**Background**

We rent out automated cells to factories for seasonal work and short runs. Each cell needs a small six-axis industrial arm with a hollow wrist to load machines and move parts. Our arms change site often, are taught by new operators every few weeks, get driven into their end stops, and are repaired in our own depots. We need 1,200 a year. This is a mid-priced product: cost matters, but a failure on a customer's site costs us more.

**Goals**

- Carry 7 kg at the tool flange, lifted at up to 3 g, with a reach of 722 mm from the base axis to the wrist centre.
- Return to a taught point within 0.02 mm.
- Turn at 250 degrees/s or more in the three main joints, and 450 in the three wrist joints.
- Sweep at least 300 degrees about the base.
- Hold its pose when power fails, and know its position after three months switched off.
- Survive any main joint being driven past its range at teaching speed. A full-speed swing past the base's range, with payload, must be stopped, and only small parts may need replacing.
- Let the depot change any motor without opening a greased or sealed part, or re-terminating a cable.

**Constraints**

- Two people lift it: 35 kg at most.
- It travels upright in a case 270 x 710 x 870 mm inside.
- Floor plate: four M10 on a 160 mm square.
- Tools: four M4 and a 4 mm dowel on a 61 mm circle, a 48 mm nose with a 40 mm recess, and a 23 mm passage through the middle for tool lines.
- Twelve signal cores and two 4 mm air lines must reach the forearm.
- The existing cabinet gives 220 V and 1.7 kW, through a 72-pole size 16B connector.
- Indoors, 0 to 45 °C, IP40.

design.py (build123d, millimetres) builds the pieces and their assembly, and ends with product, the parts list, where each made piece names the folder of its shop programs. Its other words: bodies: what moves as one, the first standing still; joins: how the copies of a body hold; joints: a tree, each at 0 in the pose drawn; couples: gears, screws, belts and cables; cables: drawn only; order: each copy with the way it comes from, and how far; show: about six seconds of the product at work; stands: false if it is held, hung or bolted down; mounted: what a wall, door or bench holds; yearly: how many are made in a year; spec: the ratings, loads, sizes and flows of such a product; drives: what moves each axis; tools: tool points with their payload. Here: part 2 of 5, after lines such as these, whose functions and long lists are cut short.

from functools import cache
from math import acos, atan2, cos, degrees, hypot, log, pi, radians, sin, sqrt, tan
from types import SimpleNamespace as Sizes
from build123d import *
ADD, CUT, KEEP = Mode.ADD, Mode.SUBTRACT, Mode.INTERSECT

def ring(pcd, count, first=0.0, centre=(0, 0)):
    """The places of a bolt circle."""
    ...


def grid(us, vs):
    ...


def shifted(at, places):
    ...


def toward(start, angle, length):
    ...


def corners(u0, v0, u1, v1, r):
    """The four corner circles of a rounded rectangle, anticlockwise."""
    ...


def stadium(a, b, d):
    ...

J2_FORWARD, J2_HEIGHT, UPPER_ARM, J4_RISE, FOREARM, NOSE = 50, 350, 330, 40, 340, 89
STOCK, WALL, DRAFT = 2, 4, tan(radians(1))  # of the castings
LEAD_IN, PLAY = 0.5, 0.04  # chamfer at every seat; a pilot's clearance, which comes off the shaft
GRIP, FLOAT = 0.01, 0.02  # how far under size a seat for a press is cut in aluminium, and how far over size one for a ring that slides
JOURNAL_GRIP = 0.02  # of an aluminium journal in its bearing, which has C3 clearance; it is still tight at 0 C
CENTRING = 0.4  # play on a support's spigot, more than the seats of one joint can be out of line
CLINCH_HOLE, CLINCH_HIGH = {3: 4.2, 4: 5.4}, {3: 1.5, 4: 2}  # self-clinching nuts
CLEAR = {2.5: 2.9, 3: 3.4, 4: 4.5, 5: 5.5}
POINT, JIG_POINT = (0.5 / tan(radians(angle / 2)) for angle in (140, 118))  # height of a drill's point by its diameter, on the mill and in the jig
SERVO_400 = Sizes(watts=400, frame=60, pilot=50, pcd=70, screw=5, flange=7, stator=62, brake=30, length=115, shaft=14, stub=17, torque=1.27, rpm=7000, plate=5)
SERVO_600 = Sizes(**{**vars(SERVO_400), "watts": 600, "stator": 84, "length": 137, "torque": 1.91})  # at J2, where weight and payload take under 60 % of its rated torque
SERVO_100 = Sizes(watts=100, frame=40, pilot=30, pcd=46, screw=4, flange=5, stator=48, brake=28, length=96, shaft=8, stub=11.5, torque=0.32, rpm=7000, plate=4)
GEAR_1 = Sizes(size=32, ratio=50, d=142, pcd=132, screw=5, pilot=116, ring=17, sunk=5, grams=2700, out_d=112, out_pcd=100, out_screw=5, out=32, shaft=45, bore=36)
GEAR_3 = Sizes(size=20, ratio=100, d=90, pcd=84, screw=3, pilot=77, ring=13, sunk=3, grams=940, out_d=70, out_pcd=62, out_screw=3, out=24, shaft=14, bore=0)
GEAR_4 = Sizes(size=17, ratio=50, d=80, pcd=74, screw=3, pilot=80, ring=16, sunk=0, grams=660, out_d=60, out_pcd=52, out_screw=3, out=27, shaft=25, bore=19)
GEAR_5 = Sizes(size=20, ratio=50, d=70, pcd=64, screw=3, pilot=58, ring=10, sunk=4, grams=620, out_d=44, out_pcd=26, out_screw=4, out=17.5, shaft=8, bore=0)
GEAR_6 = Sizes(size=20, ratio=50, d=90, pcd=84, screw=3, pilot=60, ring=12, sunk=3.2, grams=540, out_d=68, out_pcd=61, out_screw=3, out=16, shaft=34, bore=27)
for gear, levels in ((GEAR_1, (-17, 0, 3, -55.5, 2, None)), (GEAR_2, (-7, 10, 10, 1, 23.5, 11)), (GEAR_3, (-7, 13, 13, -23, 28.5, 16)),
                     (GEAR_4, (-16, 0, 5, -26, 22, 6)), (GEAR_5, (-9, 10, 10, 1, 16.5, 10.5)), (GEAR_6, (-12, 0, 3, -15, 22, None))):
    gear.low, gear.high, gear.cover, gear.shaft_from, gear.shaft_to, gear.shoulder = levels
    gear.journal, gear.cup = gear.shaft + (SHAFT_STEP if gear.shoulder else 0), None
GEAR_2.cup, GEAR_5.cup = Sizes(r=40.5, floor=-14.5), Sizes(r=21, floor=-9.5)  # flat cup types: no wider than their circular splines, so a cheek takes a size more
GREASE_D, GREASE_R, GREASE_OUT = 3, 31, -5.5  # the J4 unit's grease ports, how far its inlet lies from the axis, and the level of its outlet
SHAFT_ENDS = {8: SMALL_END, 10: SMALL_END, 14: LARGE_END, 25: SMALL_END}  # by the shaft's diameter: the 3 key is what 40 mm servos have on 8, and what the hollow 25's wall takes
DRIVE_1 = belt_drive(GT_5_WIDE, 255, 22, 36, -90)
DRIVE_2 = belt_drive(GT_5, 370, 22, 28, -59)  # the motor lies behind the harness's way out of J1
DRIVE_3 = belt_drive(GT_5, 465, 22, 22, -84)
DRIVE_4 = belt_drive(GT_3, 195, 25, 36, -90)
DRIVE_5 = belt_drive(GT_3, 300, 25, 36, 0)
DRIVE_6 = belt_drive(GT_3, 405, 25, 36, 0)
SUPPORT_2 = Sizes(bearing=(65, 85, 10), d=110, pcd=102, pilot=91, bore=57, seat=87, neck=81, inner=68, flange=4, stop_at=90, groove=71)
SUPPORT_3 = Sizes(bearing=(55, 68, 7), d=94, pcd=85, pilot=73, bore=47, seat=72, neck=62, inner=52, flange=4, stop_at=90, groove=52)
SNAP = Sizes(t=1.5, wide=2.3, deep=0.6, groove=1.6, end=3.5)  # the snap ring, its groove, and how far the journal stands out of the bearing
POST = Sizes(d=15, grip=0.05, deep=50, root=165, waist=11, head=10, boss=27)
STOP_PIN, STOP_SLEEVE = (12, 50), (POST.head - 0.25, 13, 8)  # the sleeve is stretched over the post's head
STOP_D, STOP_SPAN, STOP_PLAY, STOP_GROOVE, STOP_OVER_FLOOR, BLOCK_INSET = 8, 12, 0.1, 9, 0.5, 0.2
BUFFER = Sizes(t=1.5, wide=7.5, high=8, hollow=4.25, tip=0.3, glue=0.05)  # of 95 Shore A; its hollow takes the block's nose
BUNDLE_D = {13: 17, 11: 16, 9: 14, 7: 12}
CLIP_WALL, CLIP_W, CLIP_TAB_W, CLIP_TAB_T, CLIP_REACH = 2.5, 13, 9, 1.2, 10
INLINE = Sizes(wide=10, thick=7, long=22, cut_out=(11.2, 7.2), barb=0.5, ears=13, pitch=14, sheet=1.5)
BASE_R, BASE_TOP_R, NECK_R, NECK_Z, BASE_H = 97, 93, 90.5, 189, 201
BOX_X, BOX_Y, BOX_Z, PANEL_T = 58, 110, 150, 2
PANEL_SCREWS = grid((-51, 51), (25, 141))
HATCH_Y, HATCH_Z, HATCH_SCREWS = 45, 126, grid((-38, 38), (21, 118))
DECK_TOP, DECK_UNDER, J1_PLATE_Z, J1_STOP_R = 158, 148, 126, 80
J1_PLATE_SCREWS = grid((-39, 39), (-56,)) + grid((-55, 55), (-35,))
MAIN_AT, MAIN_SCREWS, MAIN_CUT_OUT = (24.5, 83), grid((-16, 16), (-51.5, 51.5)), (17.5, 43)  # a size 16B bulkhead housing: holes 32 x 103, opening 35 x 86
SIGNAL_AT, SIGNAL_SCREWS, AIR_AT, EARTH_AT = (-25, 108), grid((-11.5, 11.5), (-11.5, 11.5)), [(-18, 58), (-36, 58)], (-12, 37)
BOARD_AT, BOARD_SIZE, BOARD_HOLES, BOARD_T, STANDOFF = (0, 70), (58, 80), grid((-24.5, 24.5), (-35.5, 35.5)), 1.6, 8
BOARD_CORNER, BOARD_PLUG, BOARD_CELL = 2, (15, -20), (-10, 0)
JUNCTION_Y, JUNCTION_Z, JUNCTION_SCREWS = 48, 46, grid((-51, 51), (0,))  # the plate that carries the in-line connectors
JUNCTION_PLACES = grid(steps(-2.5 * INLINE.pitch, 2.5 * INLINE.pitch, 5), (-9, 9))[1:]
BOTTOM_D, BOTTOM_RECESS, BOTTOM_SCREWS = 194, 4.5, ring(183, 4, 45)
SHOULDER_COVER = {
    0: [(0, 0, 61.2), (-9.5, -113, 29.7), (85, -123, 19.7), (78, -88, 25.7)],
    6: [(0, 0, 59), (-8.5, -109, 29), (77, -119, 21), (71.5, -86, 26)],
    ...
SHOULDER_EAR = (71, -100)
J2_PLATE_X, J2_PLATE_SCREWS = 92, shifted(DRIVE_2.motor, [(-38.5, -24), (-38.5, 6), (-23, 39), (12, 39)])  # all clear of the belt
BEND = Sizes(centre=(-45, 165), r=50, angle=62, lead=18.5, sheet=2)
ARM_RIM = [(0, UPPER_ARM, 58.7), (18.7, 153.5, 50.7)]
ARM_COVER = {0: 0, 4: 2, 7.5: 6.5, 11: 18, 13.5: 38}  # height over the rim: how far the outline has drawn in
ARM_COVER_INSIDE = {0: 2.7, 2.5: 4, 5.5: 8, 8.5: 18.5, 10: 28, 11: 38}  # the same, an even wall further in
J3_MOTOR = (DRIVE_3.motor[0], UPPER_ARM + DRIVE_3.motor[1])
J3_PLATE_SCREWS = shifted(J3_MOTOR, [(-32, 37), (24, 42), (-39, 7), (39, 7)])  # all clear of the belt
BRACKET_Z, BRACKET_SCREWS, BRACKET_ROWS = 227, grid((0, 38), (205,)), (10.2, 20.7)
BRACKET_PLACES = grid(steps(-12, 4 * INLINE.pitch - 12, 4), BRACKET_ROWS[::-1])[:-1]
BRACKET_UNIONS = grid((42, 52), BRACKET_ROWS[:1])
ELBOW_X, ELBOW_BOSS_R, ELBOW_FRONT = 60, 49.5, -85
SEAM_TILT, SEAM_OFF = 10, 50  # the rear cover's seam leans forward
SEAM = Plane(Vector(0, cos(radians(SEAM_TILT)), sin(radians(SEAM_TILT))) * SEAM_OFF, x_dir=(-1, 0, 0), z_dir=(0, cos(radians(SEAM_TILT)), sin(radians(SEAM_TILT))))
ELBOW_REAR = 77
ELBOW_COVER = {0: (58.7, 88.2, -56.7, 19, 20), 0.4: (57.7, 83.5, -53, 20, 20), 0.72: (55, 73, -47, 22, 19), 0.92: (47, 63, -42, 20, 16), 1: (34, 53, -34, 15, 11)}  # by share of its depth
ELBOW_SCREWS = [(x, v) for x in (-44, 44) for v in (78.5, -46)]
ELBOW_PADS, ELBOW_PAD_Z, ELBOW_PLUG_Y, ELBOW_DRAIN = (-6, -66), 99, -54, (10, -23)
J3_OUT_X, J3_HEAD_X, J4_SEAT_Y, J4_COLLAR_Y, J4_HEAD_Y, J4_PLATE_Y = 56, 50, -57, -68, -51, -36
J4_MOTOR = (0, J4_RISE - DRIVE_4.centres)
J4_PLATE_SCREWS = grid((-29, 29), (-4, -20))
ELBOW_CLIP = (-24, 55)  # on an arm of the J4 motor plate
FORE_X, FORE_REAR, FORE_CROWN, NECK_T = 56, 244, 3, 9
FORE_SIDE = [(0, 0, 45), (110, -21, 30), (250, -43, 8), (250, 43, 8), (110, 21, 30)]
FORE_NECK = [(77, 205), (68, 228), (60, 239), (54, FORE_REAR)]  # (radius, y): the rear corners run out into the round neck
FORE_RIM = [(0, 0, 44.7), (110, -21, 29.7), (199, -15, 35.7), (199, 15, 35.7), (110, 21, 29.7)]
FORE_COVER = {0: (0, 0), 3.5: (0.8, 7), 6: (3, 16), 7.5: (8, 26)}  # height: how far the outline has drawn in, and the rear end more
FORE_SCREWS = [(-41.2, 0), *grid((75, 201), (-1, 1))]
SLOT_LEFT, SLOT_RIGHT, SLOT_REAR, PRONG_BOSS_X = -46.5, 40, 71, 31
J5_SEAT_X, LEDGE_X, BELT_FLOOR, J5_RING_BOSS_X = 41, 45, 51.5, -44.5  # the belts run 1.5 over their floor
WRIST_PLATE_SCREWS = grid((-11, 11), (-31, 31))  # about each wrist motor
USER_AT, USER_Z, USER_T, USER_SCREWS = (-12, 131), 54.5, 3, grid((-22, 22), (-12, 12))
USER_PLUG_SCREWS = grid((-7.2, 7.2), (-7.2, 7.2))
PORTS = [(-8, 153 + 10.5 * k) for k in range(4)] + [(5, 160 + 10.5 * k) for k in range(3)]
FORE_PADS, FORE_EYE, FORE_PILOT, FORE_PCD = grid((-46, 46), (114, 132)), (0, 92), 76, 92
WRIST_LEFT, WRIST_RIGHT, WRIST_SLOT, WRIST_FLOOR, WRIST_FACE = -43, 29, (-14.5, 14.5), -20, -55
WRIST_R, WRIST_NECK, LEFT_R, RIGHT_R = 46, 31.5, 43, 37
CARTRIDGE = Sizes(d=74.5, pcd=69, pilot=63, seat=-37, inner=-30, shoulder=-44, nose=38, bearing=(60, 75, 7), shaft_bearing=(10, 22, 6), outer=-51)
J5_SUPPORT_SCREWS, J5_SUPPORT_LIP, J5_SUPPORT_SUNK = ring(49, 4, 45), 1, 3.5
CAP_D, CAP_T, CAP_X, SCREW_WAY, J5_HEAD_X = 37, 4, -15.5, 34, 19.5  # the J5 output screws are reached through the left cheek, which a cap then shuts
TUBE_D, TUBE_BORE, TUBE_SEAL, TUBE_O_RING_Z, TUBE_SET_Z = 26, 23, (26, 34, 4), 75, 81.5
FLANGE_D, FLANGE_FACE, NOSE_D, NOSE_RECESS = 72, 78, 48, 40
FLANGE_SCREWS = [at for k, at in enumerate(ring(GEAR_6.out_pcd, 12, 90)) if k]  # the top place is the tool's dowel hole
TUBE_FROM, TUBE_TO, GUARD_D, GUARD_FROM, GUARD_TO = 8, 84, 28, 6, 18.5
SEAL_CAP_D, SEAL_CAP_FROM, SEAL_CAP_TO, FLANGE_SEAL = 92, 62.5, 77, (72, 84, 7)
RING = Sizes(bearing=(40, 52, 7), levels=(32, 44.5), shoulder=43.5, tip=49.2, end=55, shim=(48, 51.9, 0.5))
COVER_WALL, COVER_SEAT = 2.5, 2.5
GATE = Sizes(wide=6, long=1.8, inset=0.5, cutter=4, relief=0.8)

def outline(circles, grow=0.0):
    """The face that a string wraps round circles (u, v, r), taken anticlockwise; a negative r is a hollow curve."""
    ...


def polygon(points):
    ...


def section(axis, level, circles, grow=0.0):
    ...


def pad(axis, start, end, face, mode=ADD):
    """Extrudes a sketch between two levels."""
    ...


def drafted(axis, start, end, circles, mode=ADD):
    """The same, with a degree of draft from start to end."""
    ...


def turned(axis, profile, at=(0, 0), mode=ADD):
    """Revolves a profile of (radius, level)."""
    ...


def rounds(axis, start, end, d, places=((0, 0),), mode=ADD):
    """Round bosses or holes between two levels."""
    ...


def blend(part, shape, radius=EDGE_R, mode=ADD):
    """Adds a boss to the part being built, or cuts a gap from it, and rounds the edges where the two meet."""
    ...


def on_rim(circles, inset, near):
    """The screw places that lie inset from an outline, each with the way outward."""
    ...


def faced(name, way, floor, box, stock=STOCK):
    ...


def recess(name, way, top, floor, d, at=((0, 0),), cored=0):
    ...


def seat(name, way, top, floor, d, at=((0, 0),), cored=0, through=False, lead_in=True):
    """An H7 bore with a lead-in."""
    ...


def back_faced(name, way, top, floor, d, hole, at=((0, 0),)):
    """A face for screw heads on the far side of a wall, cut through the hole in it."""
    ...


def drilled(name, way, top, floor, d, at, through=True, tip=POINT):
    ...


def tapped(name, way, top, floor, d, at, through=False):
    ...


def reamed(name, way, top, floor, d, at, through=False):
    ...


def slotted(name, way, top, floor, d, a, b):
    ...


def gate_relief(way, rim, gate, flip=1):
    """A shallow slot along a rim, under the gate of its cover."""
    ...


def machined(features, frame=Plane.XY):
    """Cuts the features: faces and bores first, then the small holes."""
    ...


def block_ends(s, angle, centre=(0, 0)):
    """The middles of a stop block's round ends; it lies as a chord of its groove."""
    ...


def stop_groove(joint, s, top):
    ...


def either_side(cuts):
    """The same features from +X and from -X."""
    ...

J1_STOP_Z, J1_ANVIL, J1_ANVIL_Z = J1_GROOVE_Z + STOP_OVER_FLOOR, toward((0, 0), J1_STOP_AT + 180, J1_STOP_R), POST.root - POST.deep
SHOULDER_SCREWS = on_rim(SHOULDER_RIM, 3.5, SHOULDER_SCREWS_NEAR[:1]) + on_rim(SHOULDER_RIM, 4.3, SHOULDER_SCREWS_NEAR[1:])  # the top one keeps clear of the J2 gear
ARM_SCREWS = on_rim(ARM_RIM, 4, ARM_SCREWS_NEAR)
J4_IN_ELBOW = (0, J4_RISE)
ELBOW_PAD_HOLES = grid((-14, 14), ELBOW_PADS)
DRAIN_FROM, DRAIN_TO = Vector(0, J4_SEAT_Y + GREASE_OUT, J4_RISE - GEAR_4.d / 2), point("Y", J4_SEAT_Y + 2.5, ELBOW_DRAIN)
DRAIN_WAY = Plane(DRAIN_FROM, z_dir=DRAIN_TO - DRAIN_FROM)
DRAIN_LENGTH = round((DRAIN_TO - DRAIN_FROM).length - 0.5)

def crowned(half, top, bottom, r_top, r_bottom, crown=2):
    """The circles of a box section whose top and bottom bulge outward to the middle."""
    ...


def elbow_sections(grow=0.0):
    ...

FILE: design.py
@cache
def elbow_skin():
    with BuildPart() as skin:
        loft(elbow_sections())
        turned("X", [(0, -ELBOW_X - STOCK), (ELBOW_BOSS_R - 0.3, -ELBOW_X - STOCK), (ELBOW_BOSS_R, -44), (0, -44)])
        turned("X", [(0, ELBOW_X + STOCK), (ELBOW_BOSS_R - 0.3, ELBOW_X + STOCK), (ELBOW_BOSS_R, 44), (0, 44)])
        for y in ELBOW_PADS:
            blend(skin, pad("Z", 91, ELBOW_PAD_Z + 1, outline(stadium((-14, y), (14, y), 12)), Mode.PRIVATE), 2)
        rounds("Z", 90, 96.5, 9, [(0, -81)])
        pad("X", -ELBOW_X - 0.5, -55, outline(stadium((0, 48), (0, 58), 9)))  # lug for the J3 zero key
    return skin.part


@cache
def elbow_room():
    with BuildPart() as room:
        loft(elbow_sections(-WALL))
        pad("Y", -95, ELBOW_FRONT + 5, outline(corners(-70, -70, 70, 110, 5)), CUT)
        pad("Y", J4_SEAT_Y + 0.5, J4_HEAD_Y - 0.5, outline(corners(-70, -70, 70, 110, 5)), CUT)
        rounds("Y", J4_COLLAR_Y, J4_HEAD_Y + 1.5, 87, [J4_IN_ELBOW], CUT)
        turned("Y", [(0, ELBOW_FRONT - STOCK), (38, ELBOW_FRONT - STOCK), (38, J4_SEAT_Y - 3), (26, J4_SEAT_Y - 3), (26, -45), (0, -45)], J4_IN_ELBOW)
        rounds("Y", -82, -63.5, 19, [ELBOW_DRAIN], CUT)
        pad("Y", -64, J4_HEAD_Y + 1.5, outline(stadium(ELBOW_DRAIN, toward(ELBOW_DRAIN, -90, 9), 11)), CUT)
        pad("Y", J4_COLLAR_Y + 1, J4_HEAD_Y - 1, outline(stadium((DRAIN_FROM.X, DRAIN_FROM.Z), ELBOW_DRAIN, 8)), CUT)  # rib round the drain way
        rounds("Z", 82.5, 95, 10, [(0, ELBOW_PLUG_Y)], CUT)
        rounds("Z", 88, 95, 9, ELBOW_PAD_HOLES, CUT)
        rounds("X", J3_HEAD_X - STOCK, 70, 80, mode=CUT)
        turned("X", [(0, -48.5), (48.8, -48.5), (48.8, -70), (0, -70)], mode=CUT)
        turned("X", [(0, -ELBOW_X - STOCK), (32, -ELBOW_X - STOCK), (32, -44), (24, 40), (24, ELBOW_X + STOCK), (0, ELBOW_X + STOCK)])
        for x in (-29, 29):  # posts for the motor plate
            pad("Y", J4_HEAD_Y - 2, J4_PLATE_Y - 2, outline(stadium((x, -5), (x, -42), 5)), CUT)
        rounds("Y", J4_HEAD_Y - 2, J4_PLATE_Y + STOCK, 10, J4_PLATE_SCREWS, CUT)
        for x, v in ELBOW_SCREWS:
            corner = (x + 8 * x / abs(x), v + 8 * v / abs(v))
            extrude(SEAM.offset(-12) * outline(stadium((x, v), corner, 9)), 16, mode=CUT)
    return room.part


ELBOW_CUTS = [
    *either_side(lambda way, s: [recess("J3 face", way, s * (ELBOW_X + 3), s * ELBOW_X, 102, cored=44)]),
    seat("J3 output seat", "+X", ELBOW_X, J3_OUT_X, GEAR_3.out_d, cored=44),
    back_faced("J3 screw face", "+X", J3_HEAD_X, J3_HEAD_X - 3, 69, 48),
    drilled("J3 output screws", "+X", J3_OUT_X, J3_HEAD_X, CLEAR[3], ring(GEAR_3.out_pcd, 12, 15)),
    seat("J3 bearing seat", "-X", -ELBOW_X, -48.5, SUPPORT_3.bearing[1] + FLOAT, cored=64, through=True),
    stop_groove("J3", SUPPORT_3, -ELBOW_X),
    slotted("J3 zero key slot", "-X", -ELBOW_X - 1, 1.5 - ELBOW_X, 4, (0, 53), (0, 58)),
    faced("front face", "-Y", ELBOW_FRONT, (-57, -18, 57, 98)),
    recess("room for the J4 gear", "-Y", ELBOW_FRONT, J4_COLLAR_Y + 1, GEAR_4.d + 2, [J4_IN_ELBOW], cored=72),
    seat("J4 gear seat", "-Y", J4_COLLAR_Y + 1, J4_SEAT_Y, GEAR_4.pilot, [J4_IN_ELBOW], cored=48),
    back_faced("J4 screw face", "-Y", J4_HEAD_Y, J4_HEAD_Y + 3, 82, 52, [J4_IN_ELBOW]),
    drilled("J4 gear screws", "-Y", J4_SEAT_Y, J4_HEAD_Y, CLEAR[3], ring(GEAR_4.pcd, 12, 15, J4_IN_ELBOW)),
    drilled("grease way to the J4 gear", "-Y", J4_SEAT_Y, ELBOW_PLUG_Y + 1, GREASE_D, [(0, J4_RISE + GREASE_R)], through=False),
    recess("drain plug face", "-Y", -84, -67, 14, [ELBOW_DRAIN]),
    tapped("drain plug", "-Y", -67, -61.5, 5, [ELBOW_DRAIN]),  # it comes out only while fresh grease is pressed in at the top
    drilled("drain", "-Y", -61.5, DRAIN_TO.Y + 1, 4, [ELBOW_DRAIN], through=False),
    recess("motor plate posts", "+Y", J4_PLATE_Y + 3, J4_PLATE_Y, 12, J4_PLATE_SCREWS),
    tapped("motor plate screws", "+Y", J4_PLATE_Y, J4_PLATE_Y - 8, 4, J4_PLATE_SCREWS),
    faced("accessory pads", "+Z", ELBOW_PAD_Z, (-22, -74, 22, 2), 1),
    tapped("accessory threads", "+Z", ELBOW_PAD_Z, ELBOW_PAD_Z - 6, 4, ELBOW_PAD_HOLES),
    recess("grease plug face", "+Z", 97, 93, 10, [(0, ELBOW_PLUG_Y)]),
    tapped("grease plug", "+Z", 93, 87, 5, [(0, ELBOW_PLUG_Y)]),
    drilled("grease way down the bulkhead", "+Z", 85, J4_RISE + GREASE_R - 2, GREASE_D - 0.5, [(0, ELBOW_PLUG_Y)], through=False),
    slotted("J4 zero key slot", "+Z", 98, 93.5, 4, (0, -80.5), (0, -87)),
]
ELBOW_GATE = on_rim(crowned(*ELBOW_COVER[0]), GATE.inset, [(-59, 20)])[0]  # behind the arm's right cheek
SEAM_CUTS = [  # in the plane of the seam
    faced("cover rim", "+Z", 0, (-62, -60, 62, 92)),
    gate_relief("+Z", 0, ELBOW_GATE),
    tapped("cover screws", "+Z", 0, -7, 3, ELBOW_SCREWS),
]


def make_elbow_housing():
    with BuildPart() as elbow:
        add(elbow_skin())
        add(elbow_room(), mode=CUT)
        machined(ELBOW_CUTS)
        machined(SEAM_CUTS, SEAM)
        machined([drilled("drain way", "-Z", -GREASE_D, DRAIN_LENGTH, GREASE_D, [(0, 0)], through=False, tip=JIG_POINT)], DRAIN_WAY)
    return elbow.part


FORE_SCREWS = on_rim(FORE_RIM, 3.4, [(y, 50 * s) for y, s in FORE_SCREWS])
FORE_GATE = on_rim(FORE_RIM, GATE.inset, [(-44, -10)])[0]  # at the nose, beside the screw
WRIST_MOTORS = {1: DRIVE_5.motor, -1: DRIVE_6.motor}  # by the side that the belt is on
PLATE_PLACES = {s: [(y + u, z + v) for u, v in WRIST_PLATE_SCREWS] for s, (y, z) in WRIST_MOTORS.items()}
USER_SCREW_PLACES = [(USER_AT[0] + u, USER_AT[1] + v) for u, v in USER_SCREWS]


def fore_sections(circles, grow=0.0):
    half = FORE_X + STOCK
    crown = lambda x: [(u, v, r + FORE_CROWN * (1 - (x / FORE_X) ** 2) * (u > 0)) for u, v, r in circles]
    return [section("X", x, crown(x), grow) for x in (-half, 0, half)]


def fork_slot(wall=0.0):
    """Between the prongs: it opens upward and downward from the parting."""
    def circles(h, r=19):
        front, rear, *left = corners(SLOT_LEFT - 0.02 * h, -90, SLOT_RIGHT + 0.08 * h, SLOT_REAR + 0.25 * h, r)
        return [front, (SLOT_RIGHT + 0.5 + 0.21 * h - 30, 26, 30), rear, *left]  # the scoop on the right lets the J6 gear swing by

    return [section("Z", z, circles(abs(z)), wall) for z in (-60, 0, 60)]


@cache
def fore_skin():
    with BuildPart() as skin:
        loft(fore_sections(FORE_SIDE))
        turned("Y", [(0, -60), (90, -60), (90, 150), *FORE_NECK, (53.5, FORE_REAR + STOCK), (0, FORE_REAR + STOCK)], mode=KEEP)
        blend(skin, loft(fork_slot(), ruled=True, mode=Mode.PRIVATE), mode=CUT)
        turned("X", [(0, PRONG_BOSS_X), (38, PRONG_BOSS_X), (42.5, 39), (44.5, 50), (0, 50)])
        turned("X", [(0, J5_RING_BOSS_X), (40.5, J5_RING_BOSS_X), (42.5, -49), (0, -49)])  # carries the J5 bearing over its width
        drafted("Z", 48, USER_Z + 1, corners(USER_AT[0] - 28, USER_AT[1] - 18, USER_AT[0] + 28, USER_AT[1] + 18, 5))
        drafted("Z", 48, USER_Z + 1, corners(-14, 146, 11, 191, 6))
        for a, b in (FORE_PADS[:2], FORE_PADS[2:]):
            drafted("Z", 48, 53.5, stadium(a, b, 9))
        rounds("Z", 48, USER_Z + 1, 13, [FORE_EYE])
    return skin.part


@cache
def fore_room():
    with BuildPart() as room:
        loft(fore_sections(FORE_RIM, -WALL))
        loft(fork_slot(WALL), ruled=True, mode=CUT)
        rounds("X", -BELT_FLOOR - 1.5, -43, 94, mode=CUT)
        rounds("X", 38, 60, 94, mode=CUT)
        turned("X", [(0, PRONG_BOSS_X), (27, PRONG_BOSS_X), (27, J5_SEAT_X + STOCK), (33.5, J5_SEAT_X + STOCK), (33.5, FORE_X + STOCK), (0, FORE_X + STOCK)])
        pad("X", BELT_FLOOR, FORE_X + STOCK, outline(stadium((0, 0), (60, 0), 52)))
        rounds("X", -FORE_X - STOCK, -40, 70)
        rounds("Y", 215, FORE_REAR + STOCK, FORE_PILOT - 2 * STOCK)
        for s, (y, _) in WRIST_MOTORS.items():
            for low, high in ((24, 56), (-56, -24)):  # ledges for the motor plate
                pad("X", s * (LEDGE_X - 7), s * (LEDGE_X + 1.5), outline(corners(y - 18, low, y + 18, high, 3)), CUT)
            rounds("X", s * 43, s * 60, 8.5, [at for at, _ in FORE_SCREWS], CUT)
        pad("Z", 45, 56, outline(corners(-15, 146, 12, 192, 6)), CUT)
        rounds("Z", 43, 56, 8.5, FORE_PADS, CUT)
        rounds("Z", 42, 56, 12, [FORE_EYE], CUT)
        rounds("Z", 23, 56, 19, [(45, 233)], CUT)
    return room.part


FORE_CUTS = [
    *either_side(lambda way, s: [
        faced("cover rim", way, s * FORE_X, (-48, -54, 244, 54)),
        gate_relief(way, s * FORE_X, FORE_GATE, s),
        *[slotted("motor plate ledge", way, s * (LEDGE_X + 3), s * LEDGE_X, 20, (WRIST_MOTORS[s][0] - 16, z), (WRIST_MOTORS[s][0] + 16, z)) for z in (-32, 32)],
        tapped("motor plate screws", way, s * LEDGE_X, s * (LEDGE_X - 7), 3, PLATE_PLACES[s], through=True),
        tapped("cover screws", way, s * FORE_X, s * (FORE_X - 5), 3, [at for at, _ in FORE_SCREWS]),
    ]),
    recess("J5 gear face", "+X", FORE_X, J5_SEAT_X, GEAR_5.d + 1, cored=50),
    seat("J5 gear seat", "+X", J5_SEAT_X, PRONG_BOSS_X, GEAR_5.pilot, cored=50, through=True),
    tapped("J5 gear screws", "+X", J5_SEAT_X, J5_SEAT_X - 7, 3, ring(GEAR_5.pcd, 8, 22.5)),
    recess("J5 bearing face", "-X", -FORE_X, -BELT_FLOOR, 77, cored=66),
    *[slotted("floor under the J6 belt", "-X", -FORE_X, -BELT_FLOOR, 16, (26, z), (48, z)) for z in (-14, 0, 14)],
    seat("J5 bearing seat", "-X", -BELT_FLOOR, J5_RING_BOSS_X, CARTRIDGE.bearing[1] + FLOAT, cored=66, through=True),
    faced("rear face", "+Y", FORE_REAR, (-56, -56, 56, 56)),
    seat("J4 flange seat", "+Y", FORE_REAR, FORE_REAR - 4, FORE_PILOT, cored=68),
    tapped("J4 flange screws", "+Y", FORE_REAR, FORE_REAR - 7, 4, ring(FORE_PCD, 8, 22.5)),
    faced("top pads", "+Z", USER_Z, (-42, 84, 18, 193), 1),
    recess("connector hole", "+Z", USER_Z, 47, 24, [USER_AT]),
    tapped("user plate screws", "+Z", USER_Z, 47, 3, USER_SCREW_PLACES, through=True),
    tapped("air ports", "+Z", USER_Z, 45, 5, PORTS, through=True),
    tapped("accessory threads", "+Z", 53.5, 47.5, 4, FORE_PADS),
    tapped("cable clip thread", "+Z", USER_Z, USER_Z - 7, 6, [FORE_EYE]),
    recess("corner pocket", "+Z", 55, 30, 11, [(45, 233)]),
    recess("J4 zero key face", "+Z", 56, 53, 10, [(0, 240)]),
    slotted("J4 zero key slot", "+Z", 56, 51.5, 4, (0, 239), (0, 246)),
    slotted("J5 zero key slot", "+Z", 46, 39, 4, (30, 0), (41, 0)),
]


def make_forearm():
    with BuildPart() as forearm:
        add(fore_skin())
        add(fore_room(), mode=CUT)
        machined(FORE_CUTS)
    return forearm.part


WRIST_PLUG, BEVEL_ROOM, BEVEL_FLOOR, TUBE_SEAL_FLOOR, CARTRIDGE_FLOOR = (0, -28.5), 50, -24, -21, -18.5
J6_PILOT_FLOOR = WRIST_FACE + GEAR_6.cover + 0.2
TRACK = Sizes(wide=12, stock=1.5, start=18, cutter=16)  # strips cast on both cheeks where the tube guard slides in, and milled to the slot's width


@cache
def wrist_skin():
    left, right = WRIST_SLOT
    with BuildPart() as skin:
        turned("Y", [(0, WRIST_FACE - STOCK), (WRIST_R, WRIST_FACE - STOCK), (WRIST_R, -47.5), (WRIST_NECK, -41.5), (WRIST_NECK, WRIST_FLOOR), (0, WRIST_FLOOR)])
        for y, radius in ((-41.5, 8), (-47.5, 1.5)):
            fillet(skin.edges().filter_by(GeomType.CIRCLE).filter_by_position(Axis.Y, y, y), radius)
        loft([section("X", WRIST_LEFT - 1.5, [(0, 0, LEFT_R), (-30, 0, 19)]), section("X", -32, [(0, 0, LEFT_R), (-26, 0, 26)]),
              section("X", -22, [(0, 0, LEFT_R - 0.3), (-19, 0, 33)]), section("X", left, [(0, 0, LEFT_R - 3), (-18, 0, 33)])])
        turned("X", [(0, right), (RIGHT_R - 6, right), (RIGHT_R, right + 5), (RIGHT_R, WRIST_RIGHT + 2 * STOCK), (0, WRIST_RIGHT + 2 * STOCK)])
        fillet(skin.edges().filter_by(Axis.Z).filter_by_position(Axis.Y, WRIST_FLOOR, WRIST_FLOOR).filter_by_position(Axis.X, left, right), 4)
        for face, inward, end in ((left, 1, LEFT_R - 4), (right, -1, RIGHT_R - 7)):
            pad("X", face, face + inward * TRACK.stock, outline(corners(TRACK.start, -TRACK.wide / 2, end, TRACK.wide / 2, 2)))
    return skin.part


@cache
def wrist_room():
    with BuildPart() as room:
        rounds("X", WRIST_LEFT - 1.5, CARTRIDGE_FLOOR - 1.5, CARTRIDGE.pilot - 3)
        rounds("Y", WRIST_FACE - STOCK, BEVEL_FLOOR - 1.5, BEVEL_ROOM - 3)
    return room.part


WRIST_CUTS = [
    recess("left face", "-X", WRIST_LEFT - 4, WRIST_LEFT, 94, cored=56),
    recess("cartridge face", "-X", WRIST_LEFT, CARTRIDGE.seat, CARTRIDGE.d + 0.5, cored=56),
    seat("cartridge seat", "-X", CARTRIDGE.seat, CARTRIDGE_FLOOR, CARTRIDGE.pilot),
    seat("cap seat", "-X", CARTRIDGE_FLOOR, CAP_X, CAP_D),
    recess("way for the J5 output screws", "-X", CAP_X, WRIST_SLOT[0] + 0.5, SCREW_WAY),
    recess("J5 screw face", "-X", WRIST_SLOT[1], J5_HEAD_X, SCREW_WAY),
    tapped("cartridge screws", "-X", CARTRIDGE.seat, CARTRIDGE.seat + 6, 3, ring(CARTRIDGE.pcd, 6, 30)),
    recess("right face", "+X", WRIST_RIGHT + 5, WRIST_RIGHT, 80),
    seat("J5 output seat", "+X", WRIST_RIGHT, J5_SEAT_X - GEAR_5.out, GEAR_5.out_d),
    drilled("J5 output screws", "+X", J5_SEAT_X - GEAR_5.out, J5_HEAD_X, CLEAR[4], ring(GEAR_5.out_pcd, 6)),
    faced("J6 gear face", "-Y", WRIST_FACE, (-48, -48, 48, 48)),
    recess("room for the bevel ring", "-Y", WRIST_FACE, BEVEL_FLOOR, BEVEL_ROOM),
    seat("J6 gear seat", "-Y", WRIST_FACE, J6_PILOT_FLOOR, GEAR_6.pilot, cored=BEVEL_ROOM),
    seat("bevel ring's bearing seat", "-Y", J6_PILOT_FLOOR, -RING.levels[0], RING.bearing[1] + FLOAT, cored=BEVEL_ROOM),
    seat("tube seal seat", "-Y", BEVEL_FLOOR, TUBE_SEAL_FLOOR, TUBE_SEAL[1]),
    recess("way for the tube", "-Y", TUBE_SEAL_FLOOR, WRIST_FLOOR, TUBE_D + 1),
    back_faced("room for the tube guard", "-Y", WRIST_FLOOR, WRIST_FLOOR + 4, 32, TUBE_D + 1),
    tapped("J6 gear screws", "-Y", WRIST_FACE, WRIST_FACE + 6, 3, ring(GEAR_6.pcd, 8, 22.5)),
    *[slotted("track for the tube guard", "+Y", LEFT_R, TRACK.start - 4, TRACK.cutter, (x, -TRACK.wide), (x, TRACK.wide))
      for x in (WRIST_SLOT[0] + TRACK.cutter / 2, WRIST_SLOT[1] - TRACK.cutter / 2)],
    recess("grease plug face", "+Z", 33, 30, 10, [WRIST_PLUG]),
    tapped("grease plug", "+Z", 30, BEVEL_ROOM / 2 - 1, 5, [WRIST_PLUG], through=True),
    recess("J5 zero key face", "+Z", 38, 36, 9, [(25.5, 0)]),
    slotted("J5 zero key slot", "+Z", 38, 34.5, 4, (25, 0), (30, 0)),
    recess("clip face", "+Z", 33, 26, 8, [(22.5, -25)]),
    drilled("clip hole", "+Z", 26, 22, 4, [(22.5, -25)]),
]


def make_wrist_body():
    with BuildPart() as wrist:
        add(wrist_skin())
        add(wrist_room(), mode=CUT)
        machined(WRIST_CUTS)
    return wrist.part


# ================================================================ moulded covers: rim on z = 0, outside toward +z


def cover_sections(rows, wall):
    """The inside of a cover whose rows are (height, circles), a wall away from the outside."""
    size = [sqrt(outline(circles).area / pi) for _, circles in rows]
    faces = []
    for k, (h, circles) in enumerate(rows):
        a, b = max(k - 1, 0), min(k + 1, len(rows) - 1)
        lean = atan2(size[a] - size[b], rows[b][0] - rows[a][0])
        level, inset = (0, wall / cos(lean)) if k == 0 else (h - wall, 0.3 * wall) if k == b else (h - wall * sin(lean), wall * cos(lean))
        faces.append(section("Z", level, circles, -inset))
    return faces


def pocket(at, out, start, end, r, length=14):
    """A screw's pocket with draft, drawn out toward the rim."""
    circles = stadium(at, (at[0] + length * out.X, at[1] + length * out.Y), 2 * r)
    return Solid.make_loft([section("Z", start, circles).outer_wire(), section("Z", end, circles, 1.5 * DRAFT * (end - start)).outer_wire()], True)


def cover_sides(outer, inner, screws, wall, seat_z=COVER_SEAT, opening=14):
    """What the mould's cavity leaves and what its core fills."""
    with BuildPart() as outside:
        loft(outer)
        add([pocket(at, out, seat_z, 50, 3.2, opening) for at, out in screws], mode=CUT)
        rounds("Z", 0, seat_z, CLEAR[3], [at for at, _ in screws], CUT)
    with BuildPart() as inside:
        loft(inner)
        add([pocket(at, out, 0, 50, 3.2 + 0.8 * wall) for at, out in screws], mode=CUT)
    return outside.part, inside.part


def side_cover_sides(rows, screws, wall=COVER_WALL, seat_z=COVER_SEAT):
    return cover_sides([section("Z", h, circles) for h, circles in rows], cover_sections(rows, wall), screws, wall, seat_z)


@cache
def shoulder_cover_sides():
    outside, inside = side_cover_sides(list(SHOULDER_COVER.items()), SHOULDER_SCREWS)
    with BuildPart() as eared:
        add(outside)
        turned("Z", [(0, 11.5), (4.6, 11.5), (4.3, 18.5), (2.2, 18.5), (2, 14), (0, 14)], SHOULDER_EAR)
    return eared.part, inside


@cache
def arm_cover_sides():
    outer, inner = ([section("Z", h, ARM_RIM, -inset) for h, inset in rows.items()] for rows in (ARM_COVER, ARM_COVER_INSIDE))
    return cover_sides(outer, inner, ARM_SCREWS, COVER_WALL)


@cache
def forearm_cover_sides():
    rows = [(h, [(u - (rear if u > 150 else 0), v, r - inset) for u, v, r in FORE_RIM]) for h, (inset, rear) in FORE_COVER.items()]
    return side_cover_sides(rows, FORE_SCREWS, 2, 2)


@cache
def elbow_cover_sides():
    """Its sections fan from the leaning seam to the upright rear face."""
    depth = ELBOW_REAR / cos(radians(SEAM_TILT)) - SEAM_OFF
    fan = lambda share, less: Plane((0, 0, share * depth - less)).rotated((SEAM_TILT * share, 0, 0))
    outer = [fan(share, 0) * outline(crowned(*row)) for share, row in ELBOW_COVER.items()]
    leans = [radians(a) for a in (0, 15, 42, 66, 90)]
    inner = [fan(share, COVER_WALL * sin(t)) * outline(crowned(*row), -COVER_WALL * cos(t)) for (share, row), t in zip(ELBOW_COVER.items(), leans)]
    return cover_sides(outer, inner, [((x, v), Vector(x / abs(x), v / abs(v)).normalized()) for x, v in ELBOW_SCREWS], COVER_WALL, opening=0.8)


def cover(sides, left=False):
    with BuildPart() as shell:
        add(sides[0])
        add(sides[1], mode=CUT)
        if left:
            mirror(about=Plane.XZ, mode=Mode.REPLACE)
    return shell.part


def make_shoulder_cover_right():
    return cover(shoulder_cover_sides())


def make_shoulder_cover_left():
    return cover(shoulder_cover_sides(), left=True)


def make_arm_cover_right():
    return cover(arm_cover_sides())


def make_arm_cover_left():
    return cover(arm_cover_sides(), left=True)


def make_elbow_cover():
    return cover(elbow_cover_sides())


def make_forearm_cover():
    return cover(forearm_cover_sides())


# ================================================================ sheet pieces: underside on z = 0

UNION_HOLE = 5.3
PANEL_NUTS = {4: shifted(MAIN_AT, MAIN_SCREWS), 3: shifted(SIGNAL_AT, SIGNAL_SCREWS)}
USER_TAPS = [tapped("socket screws", "+Z", USER_T, 0, 2.5, USER_PLUG_SCREWS, through=True)]


def make_bottom_plate():
    with BuildPart() as plate:
        rounds("Z", 0, PANEL_T, BOTTOM_D)
        rounds("Z", 0, PANEL_T, CLEAR[3], BOTTOM_SCREWS, CUT)
    return plate.part


def make_connector_panel():
    (x, z), (w, h) = MAIN_AT, MAIN_CUT_OUT
    with BuildPart() as panel:
        pad("Z", 0, PANEL_T, outline(corners(1 - BOX_X, 18, BOX_X - 1, BOX_Z - 2, 6)))
        pad("Z", 0, PANEL_T, outline(corners(x - w, z - h, x + w, z + h, 2)), CUT)
        rounds("Z", 0, PANEL_T, 20.5, [SIGNAL_AT], CUT)
        rounds("Z", 0, PANEL_T, CLEAR[4], PANEL_SCREWS, CUT)
        rounds("Z", 0, PANEL_T, UNION_HOLE, AIR_AT, CUT)
        rounds("Z", 0, PANEL_T, 4, [EARTH_AT], CUT)  # for a clinch stud; the paint is masked round it
        for d, places in PANEL_NUTS.items():
            rounds("Z", 0, PANEL_T, CLINCH_HOLE[d], places, CUT)
    return panel.part


def make_hatch():
    with BuildPart() as hatch:
        pad("Z", 0, PANEL_T, outline(corners(0.5 - HATCH_Y, 14, HATCH_Y - 0.5, HATCH_Z - 1, 6)))
        rounds("Z", 0, PANEL_T, CLEAR[4], HATCH_SCREWS, CUT)
        rounds("Z", 0, PANEL_T, 4.2, shifted(BOARD_AT, BOARD_HOLES), CUT)  # for clinch standoffs
    return hatch.part


def make_user_plate():
    with BuildPart() as plate:
        pad("Z", 0, USER_T, outline(corners(-27, -17, 27, 17, 4)))
        rounds("Z", 0, USER_T, 13.3, mode=CUT)
        rounds("Z", 0, USER_T, CLEAR[3], USER_SCREWS, CUT)
        machined(USER_TAPS)
    return plate.part

def motor_taps(servo):
    return [tapped("motor screws", "+Z", servo.plate, 0, servo.screw, ring(servo.pcd, 4, 45), through=True)]


def motor_plate(servo, circles, screws, screw, angle, eyes, taps=()):
    """The motor's face lies on z = 0; the slots run along the belt, 2 each way. A force gauge pulls it by the two eyes while the screws are tightened."""
    with BuildPart() as plate:
        pad("Z", 0, servo.plate, outline(circles))
        rounds("Z", 0, servo.plate, servo.pilot + 0.3, mode=CUT)
        for at in screws:
            pad("Z", 0, servo.plate, outline(stadium(toward(at, angle, -2), toward(at, angle, 2), CLEAR[screw])), CUT)
        rounds("Z", 0, servo.plate, servo.plate, eyes, CUT)
        machined([*motor_taps(servo), *taps])
    return plate.part


about = lambda centre, places: [(u - centre[0], v - centre[1]) for u, v in places]
J4_PLATE_TAPS = [tapped("harness clip screw", "+Z", SERVO_100.plate, 0, 4, about(J4_MOTOR, [ELBOW_CLIP]), through=True)]


def make_j1_motor_plate():
    circles = [(24.5, -24.5, 6), (55, 16, 7), (55, 22, 7), (24.5, 24.5, 6), (-24.5, 24.5, 6), (-55, 22, 7), (-55, 16, 7), (-24.5, -24.5, 6)]
    return motor_plate(SERVO_400, circles, about(DRIVE_1.motor, J1_PLATE_SCREWS), 5, DRIVE_1.angle, grid((-39, 39), (17,)))


def make_j2_motor_plate():
    circles = [(24.5, -24.5, 6), (24.5, 24.5, 6.5), (12, 39.5, 8), (-23, 39.5, 8), (-39, 7, 7.5), (-38.5, -24, 8)]
    return motor_plate(SERVO_600, circles, about(DRIVE_2.motor, J2_PLATE_SCREWS), 5, DRIVE_2.angle, [(-38, -9), (0, 36)])


def make_j3_motor_plate():
    circles = [(24.5, -24.5, 6), (39, 4, 6.3), (39, 10, 6.3), (24, 44, 7), (-32, 39, 7), (-39, 10, 6.3), (-39, 4, 6.3), (-24.5, -24.5, 6)]
    return motor_plate(SERVO_400, circles, about(J3_MOTOR, J3_PLATE_SCREWS), 5, DRIVE_3.angle, [(-35, 21), (33, 21)])


def make_j4_motor_plate():
    circles = [(16, -16, 5.5), (29, -10, 5.5), (29, 19, 5.5), (-12, 31, -8), (*J4_PLATE_TAPS[0].at[0], 5.5), (-29, 19, 5.5), (-29, -10, 5.5), (-16, -16, 5.5)]
    return motor_plate(SERVO_100, circles, about(J4_MOTOR, J4_PLATE_SCREWS), 4, DRIVE_4.angle, grid((-28, 28), (18,)), J4_PLATE_TAPS)


def make_wrist_motor_plate():
    return motor_plate(SERVO_100, corners(-21.5, -36, 21.5, 36, 5), WRIST_PLATE_SCREWS, 3, 0, grid((0,), (-27, 27)))


def cut_out(at, turn=0):
    """For one in-line connector."""
    w, h = INLINE.cut_out
    return Pos(at) * Rot(0, 0, turn) * outline(corners(-w / 2, -h / 2, w / 2, h / 2, 0.3))


def make_junction_plate():
    (left, _), (right, _) = JUNCTION_SCREWS
    with BuildPart() as plate:
        pad("Z", 0, INLINE.sheet, outline([(right, 0, 6), (right - 11, 12, 5), (left + 11, 12, 5), (left, 0, 6), (left + 11, -12, 5), (right - 11, -12, 5)]))
        rounds("Z", 0, INLINE.sheet, CLEAR[4], JUNCTION_SCREWS, CUT)
        for at in JUNCTION_PLACES:
            pad("Z", 0, INLINE.sheet, cut_out(at), CUT)
    return plate.part


# Angle brackets, bent about y on a radius of one thickness. The foot lies toward +x from x = 0; the upright stands from x = -2 t to -t.
K_FACTOR = 0.38


def bend_allowance(t):
    return pi / 2 * (1 + K_FACTOR) * t


def unfolded(t, y, height):
    """Where a place on the upright lies in the blank."""
    return 2 * t - bend_allowance(t) - height, y


def angle_bracket(blank, t):
    strip = lambda start, end: (blank & polygon([(start, -200), (end, -200), (end, 200), (start, 200)])).face()
    allowance = bend_allowance(t)
    bend = strip(-allowance, 0).bounding_box()
    with BuildPart() as bracket:
        pad("Z", 0, t, strip(0, 200))
        revolve(polygon([(0, bend.min.Y, 0), (0, bend.max.Y, 0), (0, bend.max.Y, t), (0, bend.min.Y, t)]), Axis((0, 0, 2 * t), (0, 1, 0)), 90)
        extrude(Pos(-2 * t, 0, 2 * t) * Rot(0, 90, 0) * Pos(allowance, 0, 0) * strip(-200, -allowance), t, dir=(1, 0, 0))
    return bracket.part


def pierced(face, holes, cut_outs=()):
    """A blank with round holes (d, place) and cut-outs."""
    return Face(face.outer_wire(), [*[Pos(at) * Wire.make_circle(d / 2) for d, at in holes], *[hole.outer_wire() for hole in cut_outs]])


def arm_bracket_blank():
    """Its y runs toward the arm's front."""
    t, front, rear, top = INLINE.sheet, 20.5, -57.5, BRACKET_ROWS[1] + 6
    screws, unions, places = [(BRACKET_Z - z, -y) for y, z in BRACKET_SCREWS], *([unfolded(t, -y, high) for y, high in row] for row in (BRACKET_UNIONS, BRACKET_PLACES))
    circles = [(6, rear + 4, 4), (*screws[1], 6), (*screws[0], 6), (6, front - 4, 4),
               (*unfolded(t, front - 3, top - 3), 3), (*unfolded(t, rear + 8.5, top - 3), 3), (*unfolded(t, rear + 4, BRACKET_ROWS[0] + 2), 4)]
    return pierced(outline(circles), [(CLEAR[4], at) for at in screws] + [(UNION_HOLE, at) for at in unions], [cut_out(at, 90) for at in places])


def make_arm_bracket():
    return angle_bracket(arm_bracket_blank(), INLINE.sheet)


def clip_middle(d):
    return CLIP_REACH + d / 2, d / 2 + CLIP_WALL


# The bend bracket stands on the J1 liner's flange, under two of its screws, so far to the right that the harness stays in the middle.
LINER_1_SCREWS, LINER_1_FLANGE = ring(62, 4, -45), 2.5
BEND_END = toward(BEND.centre, BEND.angle, BEND.r)
BEND_CLIP = toward(toward(BEND_END, BEND.angle + 90, BEND.lead), BEND.angle, clip_middle(BUNDLE_D[13])[0])  # its screw
BEND_FOOT = Vector(clip_middle(BUNDLE_D[13])[1] + 2 * BEND.sheet, 0, DECK_TOP + GEAR_1.out + GEAR_1.cover + LINER_1_FLANGE)


def bend_bracket_blank():
    t, (y, z), front = BEND.sheet, BEND_CLIP, -39
    screws, eye = about((BEND_FOOT.X, 0), LINER_1_SCREWS[:2]), unfolded(t, y, z - BEND_FOOT.Z)
    circles = [(7, front, 5), (7, screws[1][1], 5), (0, y + 9, -2), (*eye, 7), (*unfolded(t, front, 22), 5)]
    return pierced(outline(circles), [(CLEAR[3], at) for at in screws] + [(CLINCH_HOLE[4], eye)])


def make_bend_bracket():
    return angle_bracket(bend_bracket_blank(), BEND.sheet)


def make_battery_board():
    w, h = BOARD_SIZE
    with BuildPart() as board:
        pad("Z", 0, BOARD_T, outline(corners(-w / 2, -h / 2, w / 2, h / 2, BOARD_CORNER)))
        rounds("Z", 0, BOARD_T, 3.2, BOARD_HOLES, CUT)
        rounds("Z", 0, BOARD_T, 2.64, shifted(BOARD_CELL, [(6, 23.25), (-6, -23.25)]), CUT)  # for the rivets of the AA cell holder
    return board.part


# ================================================================ turned pieces, about z. Outside and inside are lists of (radius, z), both rising in z.

C = LEAD_IN


def turning(outside, inside, cuts=()):
    with BuildPart() as piece:
        turned("Z", [*outside, *reversed(inside)])
        machined(cuts)
    return piece.part


def support_shape(s):
    bore, _, width = s.bearing
    end, neck = s.inner - s.seat, s.neck - s.seat
    journal, pilot, tip, root = (bore + JOURNAL_GRIP) / 2, (s.pilot - CENTRING) / 2, end - SNAP.end, bore / 2 - SNAP.deep
    groove = [(journal, end - SNAP.groove), (root, end - SNAP.groove), (root, end), (journal, end)]
    outside = [(journal - C, tip), (journal, tip + C), *groove, (journal, end + width), (journal + 2, end + width), (journal + 2, neck), (pilot - C, neck), (pilot, neck + C), (pilot, 0),
               (s.d / 2, 0), (s.d / 2, s.flange - C), (s.d / 2 - C, s.flange)]
    inside = [(s.bore / 2 + 1.5, tip), (s.bore / 2, tip + 1.5), (s.bore / 2, s.flange - 4), (s.bore / 2 + 4, s.flange)]
    cuts = [drilled("flange and stop block screws", "+Z", s.flange, 0, CLEAR[4], ring(s.pcd, 6) + block_ends(s, -s.stop_at)),
            tapped("jacking threads", "+Z", s.flange, 0, 4, ring(s.pcd, 2, 30), through=True)]
    return outside, inside, cuts


def make_j2_support():
    return turning(*support_shape(SUPPORT_2))


def make_j3_support():
    return turning(*support_shape(SUPPORT_3))


BLOCK_SCREWS = grid((-STOP_SPAN / 2, STOP_SPAN / 2), (0,))
BLOCK_TAPS = [tapped("screws", "+Z", 0, -7.5, 4, BLOCK_SCREWS)]


def block_height(s):
    return s.seat - s.groove - STOP_OVER_FLOOR


def stop_block(s):
    """It hangs from the support's flange, on z = 0, through a slot in the cheek, whose ends take the blow."""
    with BuildPart() as block:
        pad("Z", -block_height(s), 0, outline(stadium(*BLOCK_SCREWS, STOP_D - STOP_PLAY)))
        machined(BLOCK_TAPS)
    return block.part


def stop_post_shape():
    """From its lower end. It tapers so that it yields over a length, not at one section."""
    r, head, top = (POST.d + POST.grip) / 2, POST.head / 2, BASE_H - J1_ANVIL_Z
    neck = top - STOP_SLEEVE[2]
    return [(r - 1, 0), (r, 1), (r, POST.deep), (POST.waist / 2, neck), (head, neck), (head, top - C), (head - C, top)], [(0, 0), (0, top)], []


def make_stop_post():
    return turning(*stop_post_shape())


def make_j2_stop_block():
    return stop_block(SUPPORT_2)


def make_j3_stop_block():
    return stop_block(SUPPORT_3)


def make_buffer():
    """A crescent about the middle of its groove's round end. The block comes from -x, and z = 0 is the groove's mouth."""
    back = STOP_GROOVE / 2 - BUFFER.glue
    with BuildPart() as buffer:
        with BuildSketch() as crescent:
            Circle(back)
            with Locations((back - BUFFER.t - BUFFER.hollow, 0)):
                Circle(BUFFER.hollow, mode=CUT)
            Rectangle(back, BUFFER.wide, align=(Align.MIN, Align.CENTER), mode=KEEP)
            fillet([v for v in crescent.vertices() if abs(v.Y) > 1], BUFFER.tip)
        extrude(amount=BUFFER.high)
    return buffer.part


J4_OUT_Z, J4_HEAD_Z = 12, 6  # from the forearm's rear face
LINER_4 = Sizes(d=18, bore=15, end=64, head=43, head_t=2.5, screws=ring(34, 3, 90), tongue=19, tip=-8)


def j4_flange_shape():
    spigot, out, liner = (FORE_PILOT - PLAY) / 2, GEAR_4.out_d / 2, LINER_4.d / 2
    outside = [(spigot - C, -3.5), (spigot, C - 3.5), (spigot, 0), (53.5, 0), (54, C), (54, 5), (51, NECK_T), (40, NECK_T), (40, 13.5), (39.5, 14)]
    inside = [(31, -3.5), (30.5, -3), (30.5, J4_HEAD_Z), (liner + C, J4_HEAD_Z), (liner, J4_HEAD_Z + C), (liner, J4_OUT_Z), (out, J4_OUT_Z), (out, 14 - C), (out + C, 14)]
    screws = ring(FORE_PCD, 8, 22.5)
    cuts = [recess("screw heads", "+Z", NECK_T, NECK_T - 4.5, 7.6, screws), drilled("forearm screws", "+Z", NECK_T - 4.5, 0, CLEAR[4], screws),
            drilled("gear screws", "+Z", J4_OUT_Z, J4_HEAD_Z, CLEAR[3], ring(GEAR_4.out_pcd, 12, 15)), tapped("liner screws", "+Z", J4_OUT_Z, J4_HEAD_Z, 3, LINER_4.screws, through=True)]
    return outside, inside, cuts


def make_j4_flange():
    return turning(*j4_flange_shape())


def j4_liner_shape():
    """Its front end is opened to a trough, to which the harness is tied."""
    k = LINER_4
    r, bore, tongue, face = k.d / 2 - 0.05, k.bore / 2, k.tongue / 2, J4_HEAD_Z - k.head_t
    outside = [(tongue, k.tip), (tongue, face), (k.head / 2, face), (k.head / 2, J4_HEAD_Z), (r, J4_HEAD_Z), (r, k.end)]
    inside = [(bore + 0.8, k.tip), (bore, k.tip + 0.8), (bore, k.end - 0.8), (bore + 0.8, k.end)]
    return outside, inside, [slotted("open side", "-Z", k.tip, 0, 10, (-15, -5), (15, -5)), drilled("screws", "-Z", face, J4_HEAD_Z, CLEAR[3], k.screws)]


def make_j4_liner():
    return turning(*j4_liner_shape())


def j1_liner_shape():
    outside = [(16.5, -69), (16.5, -1), (17.5, 0), (36, 0), (36, LINER_1_FLANGE)]
    return outside, [(15.1, -69), (14, -67.9), (14, -1), (17.5, LINER_1_FLANGE)], [drilled("screws", "+Z", LINER_1_FLANGE, 0, CLEAR[3], LINER_1_SCREWS)]


def make_j1_liner():
    return turning(*j1_liner_shape())


O_RING_Z = -4.5


def cartridge_shape():
    k = CARTRIDGE
    start, step, end, pilot, nose = k.seat - k.inner, k.seat - k.shoulder, k.seat - k.outer, (k.pilot - PLAY) / 2, (k.nose - PLAY / 2) / 2
    outer, width = k.shaft_bearing[1] - GRIP, k.shaft_bearing[2]
    outside = [(pilot - C, start), (pilot, start + C), (pilot, O_RING_Z - 1), (30.3, O_RING_Z - 1), (30.3, O_RING_Z + 1), (pilot, O_RING_Z + 1), (pilot, 0), (k.d / 2, 0), (k.d / 2, 3),
               (31.2, 3), (31.2, step), (nose, step), (nose, end - C), (nose - C, end)]
    inside = [(outer / 2 + C, start), (outer / 2, start + C), (outer / 2, start + width), (9.5, start + width), (9.5, end - width), (outer / 2, end - width), (outer / 2, end - C), (outer / 2 + C, end)]
    return outside, inside, [drilled("screws", "+Z", 3, 0, CLEAR[3], ring(k.pcd, 6, 30)), tapped("J5 support screws", "+Z", step, step - 7, 3, J5_SUPPORT_SCREWS)]


def make_bevel_cartridge():
    return turning(*cartridge_shape())


J5_SUPPORT_END = CARTRIDGE.bearing[2] + J5_SUPPORT_LIP
SPACER = CARTRIDGE.inner - CARTRIDGE.outer - 2 * CARTRIDGE.shaft_bearing[2]  # between the inner rings, so that the end screw doesn't load the balls


def j5_support_shape():
    """Its lip holds the J5 bearing against the cartridge; jacked off, it brings the bearing with it and bares the cartridge's screws."""
    (bore, _, width), nose, end = CARTRIDGE.bearing, (CARTRIDGE.nose + CENTRING) / 2, J5_SUPPORT_END
    journal = (bore + JOURNAL_GRIP) / 2
    outside = [(journal - C, 0), (journal, C), (journal, width), (journal + 1.5, width), (journal + 1.5, end)]
    cuts = [recess("screw heads", "+Z", end, end - J5_SUPPORT_SUNK, 6, J5_SUPPORT_SCREWS), drilled("screws", "+Z", end - J5_SUPPORT_SUNK, 0, CLEAR[3], J5_SUPPORT_SCREWS),
            tapped("jacking threads", "+Z", end, 0, 3, ring(49, 2, 90), through=True)]
    return outside, [(nose + C, 0), (nose, C), (nose, end)], cuts


def make_j5_support():
    return turning(*j5_support_shape())


J6_OUT = GEAR_6.out - WRIST_FACE  # the last pieces stand about the wrist centre, z toward the tool
FLANGE_HEAD_Z = FLANGE_FACE - 3.3
TUBE_SET_AT = (-90,)  # a set screw under the nose holds the wrist tube


def tool_flange_shape():
    r, nose, out, tube, start = FLANGE_D / 2, NOSE_D / 2, GEAR_6.out_d / 2, TUBE_D / 2, J6_OUT - 2
    outside = [(r - C, start), (r, start + C), (r, FLANGE_FACE - C), (r - C, FLANGE_FACE), (nose, FLANGE_FACE), (nose, NOSE - C), (nose - C, NOSE)]
    groove = [(tube, TUBE_O_RING_Z - 1), (tube + 1.15, TUBE_O_RING_Z - 1), (tube + 1.15, TUBE_O_RING_Z + 1), (tube, TUBE_O_RING_Z + 1)]
    inside = [(out + C, start), (out, start + C), (out, J6_OUT), (tube + C, J6_OUT), (tube, J6_OUT + C), *groove, (tube, TUBE_TO), (TUBE_BORE / 2, TUBE_TO), (TUBE_BORE / 2, NOSE - 4),
              (TUBE_BORE / 2 + 1, NOSE - 3), (NOSE_RECESS / 2, NOSE - 3), (NOSE_RECESS / 2, NOSE - C), (NOSE_RECESS / 2 + C, NOSE)]
    cuts = [recess("screw heads", "+Z", FLANGE_FACE, FLANGE_HEAD_Z, 6, FLANGE_SCREWS), drilled("gear screws", "+Z", FLANGE_HEAD_Z, J6_OUT, CLEAR[3], FLANGE_SCREWS),
            tapped("tool screws", "+Z", FLANGE_FACE, J6_OUT, 4, ring(GEAR_6.out_pcd, 4, 45), through=True),
            reamed("tool dowel", "+Z", FLANGE_FACE, J6_OUT, 4, [(0, GEAR_6.out_pcd / 2)], through=True)]
    return outside, inside, cuts


def set_screw_holes(d, z, reach, angles):
    add([Solid.make_cylinder(d / 2, reach, Plane((0, 0, z), z_dir=toward((0, 0), angle, 1) + (0,))) for angle in angles], mode=CUT)


def make_tool_flange():
    with BuildPart() as flange:
        add(turning(*tool_flange_shape()))
        set_screw_holes(3, TUBE_SET_Z, NOSE_D / 2 + 1, TUBE_SET_AT)
    return flange.part


def seal_cap_shape():
    """Its web lies on the O-ring in the gear's front face, and takes the lip seal from the front. Its rear edge stands 1 proud of the gear, for a puller."""
    r, grip, seal, step = SEAL_CAP_D / 2, GEAR_6.d / 2 - 0.03, FLANGE_SEAL[1] / 2, GEAR_6.ring - WRIST_FACE
    web, floor = FLANGE_D / 2 + 0.4, SEAL_CAP_TO - FLANGE_SEAL[2]
    outside = [(r, SEAL_CAP_FROM), (r, SEAL_CAP_TO - 0.8), (r - 0.8, SEAL_CAP_TO)]
    inside = [(grip + 0.3, SEAL_CAP_FROM), (grip, SEAL_CAP_FROM + 0.3), (grip, step), (web, step), (web, floor), (seal, floor), (seal, SEAL_CAP_TO - C), (seal + C, SEAL_CAP_TO)]
    return outside, inside, []


def make_seal_cap():
    return turning(*seal_cap_shape())


RING_SPACER_FROM = RING.levels[0] + RING.bearing[2]
RING_SET_Z, RING_SET_AT, RING_FLAT, RING_KEY_HOLE = (RING_SPACER_FROM + RING.levels[1]) / 2, (0, 90), 16.5, 3.3


def ring_spacer_shape():
    """The bevel ring's set screws are tightened through it."""
    r, bore, ends = RING.shoulder / 2, (RING.bearing[0] + PLAY) / 2, (RING_SPACER_FROM, RING.levels[1])
    return [(r, z) for z in ends], [(bore, z) for z in ends], []


def make_ring_spacer():
    with BuildPart() as spacer:
        add(turning(*ring_spacer_shape()))
        set_screw_holes(RING_KEY_HOLE, RING_SET_Z, RING.shoulder, RING_SET_AT)
    return spacer.part


def wrist_tube_shape():
    r, rear = (TUBE_D - PLAY) / 2, TUBE_D / 2 - 0.5
    outside = [(rear - 0.3, TUBE_FROM), (rear, TUBE_FROM + 0.3), (rear, GUARD_TO), (r, GUARD_TO + 0.5), (r, TUBE_TO - C), (r - C, TUBE_TO)]
    return outside, [(TUBE_BORE / 2, TUBE_FROM), (TUBE_BORE / 2, TUBE_TO)], []


def make_wrist_tube():
    return turning(*wrist_tube_shape())


def tube_guard_shape():
    r, grip = GUARD_D / 2, TUBE_D / 2 - 0.53
    outside = [(r - 0.8, GUARD_FROM), (r, GUARD_FROM + 0.8), (r, GUARD_TO)]
    inside = [(TUBE_BORE / 2 + 0.8, GUARD_FROM), (TUBE_BORE / 2, GUARD_FROM + 0.8), (TUBE_BORE / 2, TUBE_FROM), (grip, TUBE_FROM), (grip, GUARD_TO - 0.4), (grip + 0.4, GUARD_TO)]
    return outside, inside, []


def make_tube_guard():
    return turning(*tube_guard_shape())


# ================================================================ pulleys and bevel gears


def rim_of(belt, teeth):
    return teeth * belt.pitch / 2 / pi - belt.line


def groove_side(belt, teeth):
    """The +y side of the groove on the x axis: the centres of its root and tip arcs, and the flank's normal into the metal."""
    r, lean = rim_of(belt, teeth), radians(belt.flank)
    root, up, into = Vector(r - belt.deep + belt.root, 0), Vector(cos(lean), sin(lean)), Vector(-sin(lean), cos(lean))
    foot = root + into * (belt.root + belt.tip)
    return root, foot + up * (sqrt(foot.dot(up) ** 2 - foot.length ** 2 + (r - belt.tip) ** 2) - foot.dot(up)), into


def toothed_rim(belt, teeth):
    r, (root, tip, into) = rim_of(belt, teeth), groove_side(belt, teeth)
    out, other = tip.normalized(), lambda p: Vector(p.X, -p.Y)
    low, high, land = root + into * belt.root, tip - into * belt.tip, out * r
    side = [Edge.make_line(low, high), Edge.make_three_point_arc(high, tip + (out - into).normalized() * belt.tip, land)]
    tooth = [Edge.make_three_point_arc(other(low), (r - belt.deep, 0), low), *side, *[edge.mirror(Plane.XZ) for edge in side],
             Edge.make_three_point_arc(land, toward((0, 0), 180 / teeth, r), other(land).rotate(Axis.Z, 360 / teeth))]
    return Wire([edge.rotate(Axis.Z, 360 * k / teeth) for k in range(teeth) for edge in tooth])


def pulley_sizes(belt, teeth, bore, hub, sunk=0):
    """One flange, at z = 0: the two pulleys of a belt face opposite ways, and so guide it on both sides. The hub meets the shaft's shoulder,
    and stands before the flange if it is negative; the other end is sunk for the washer."""
    end = belt.flange + belt.face
    return Sizes(belt=belt, teeth=teeth, bore=bore, hub=hub, sunk=sunk, end=end, low=min(hub, 0), high=end + max(hub, 0), shaft_end=SHAFT_ENDS.get(bore))
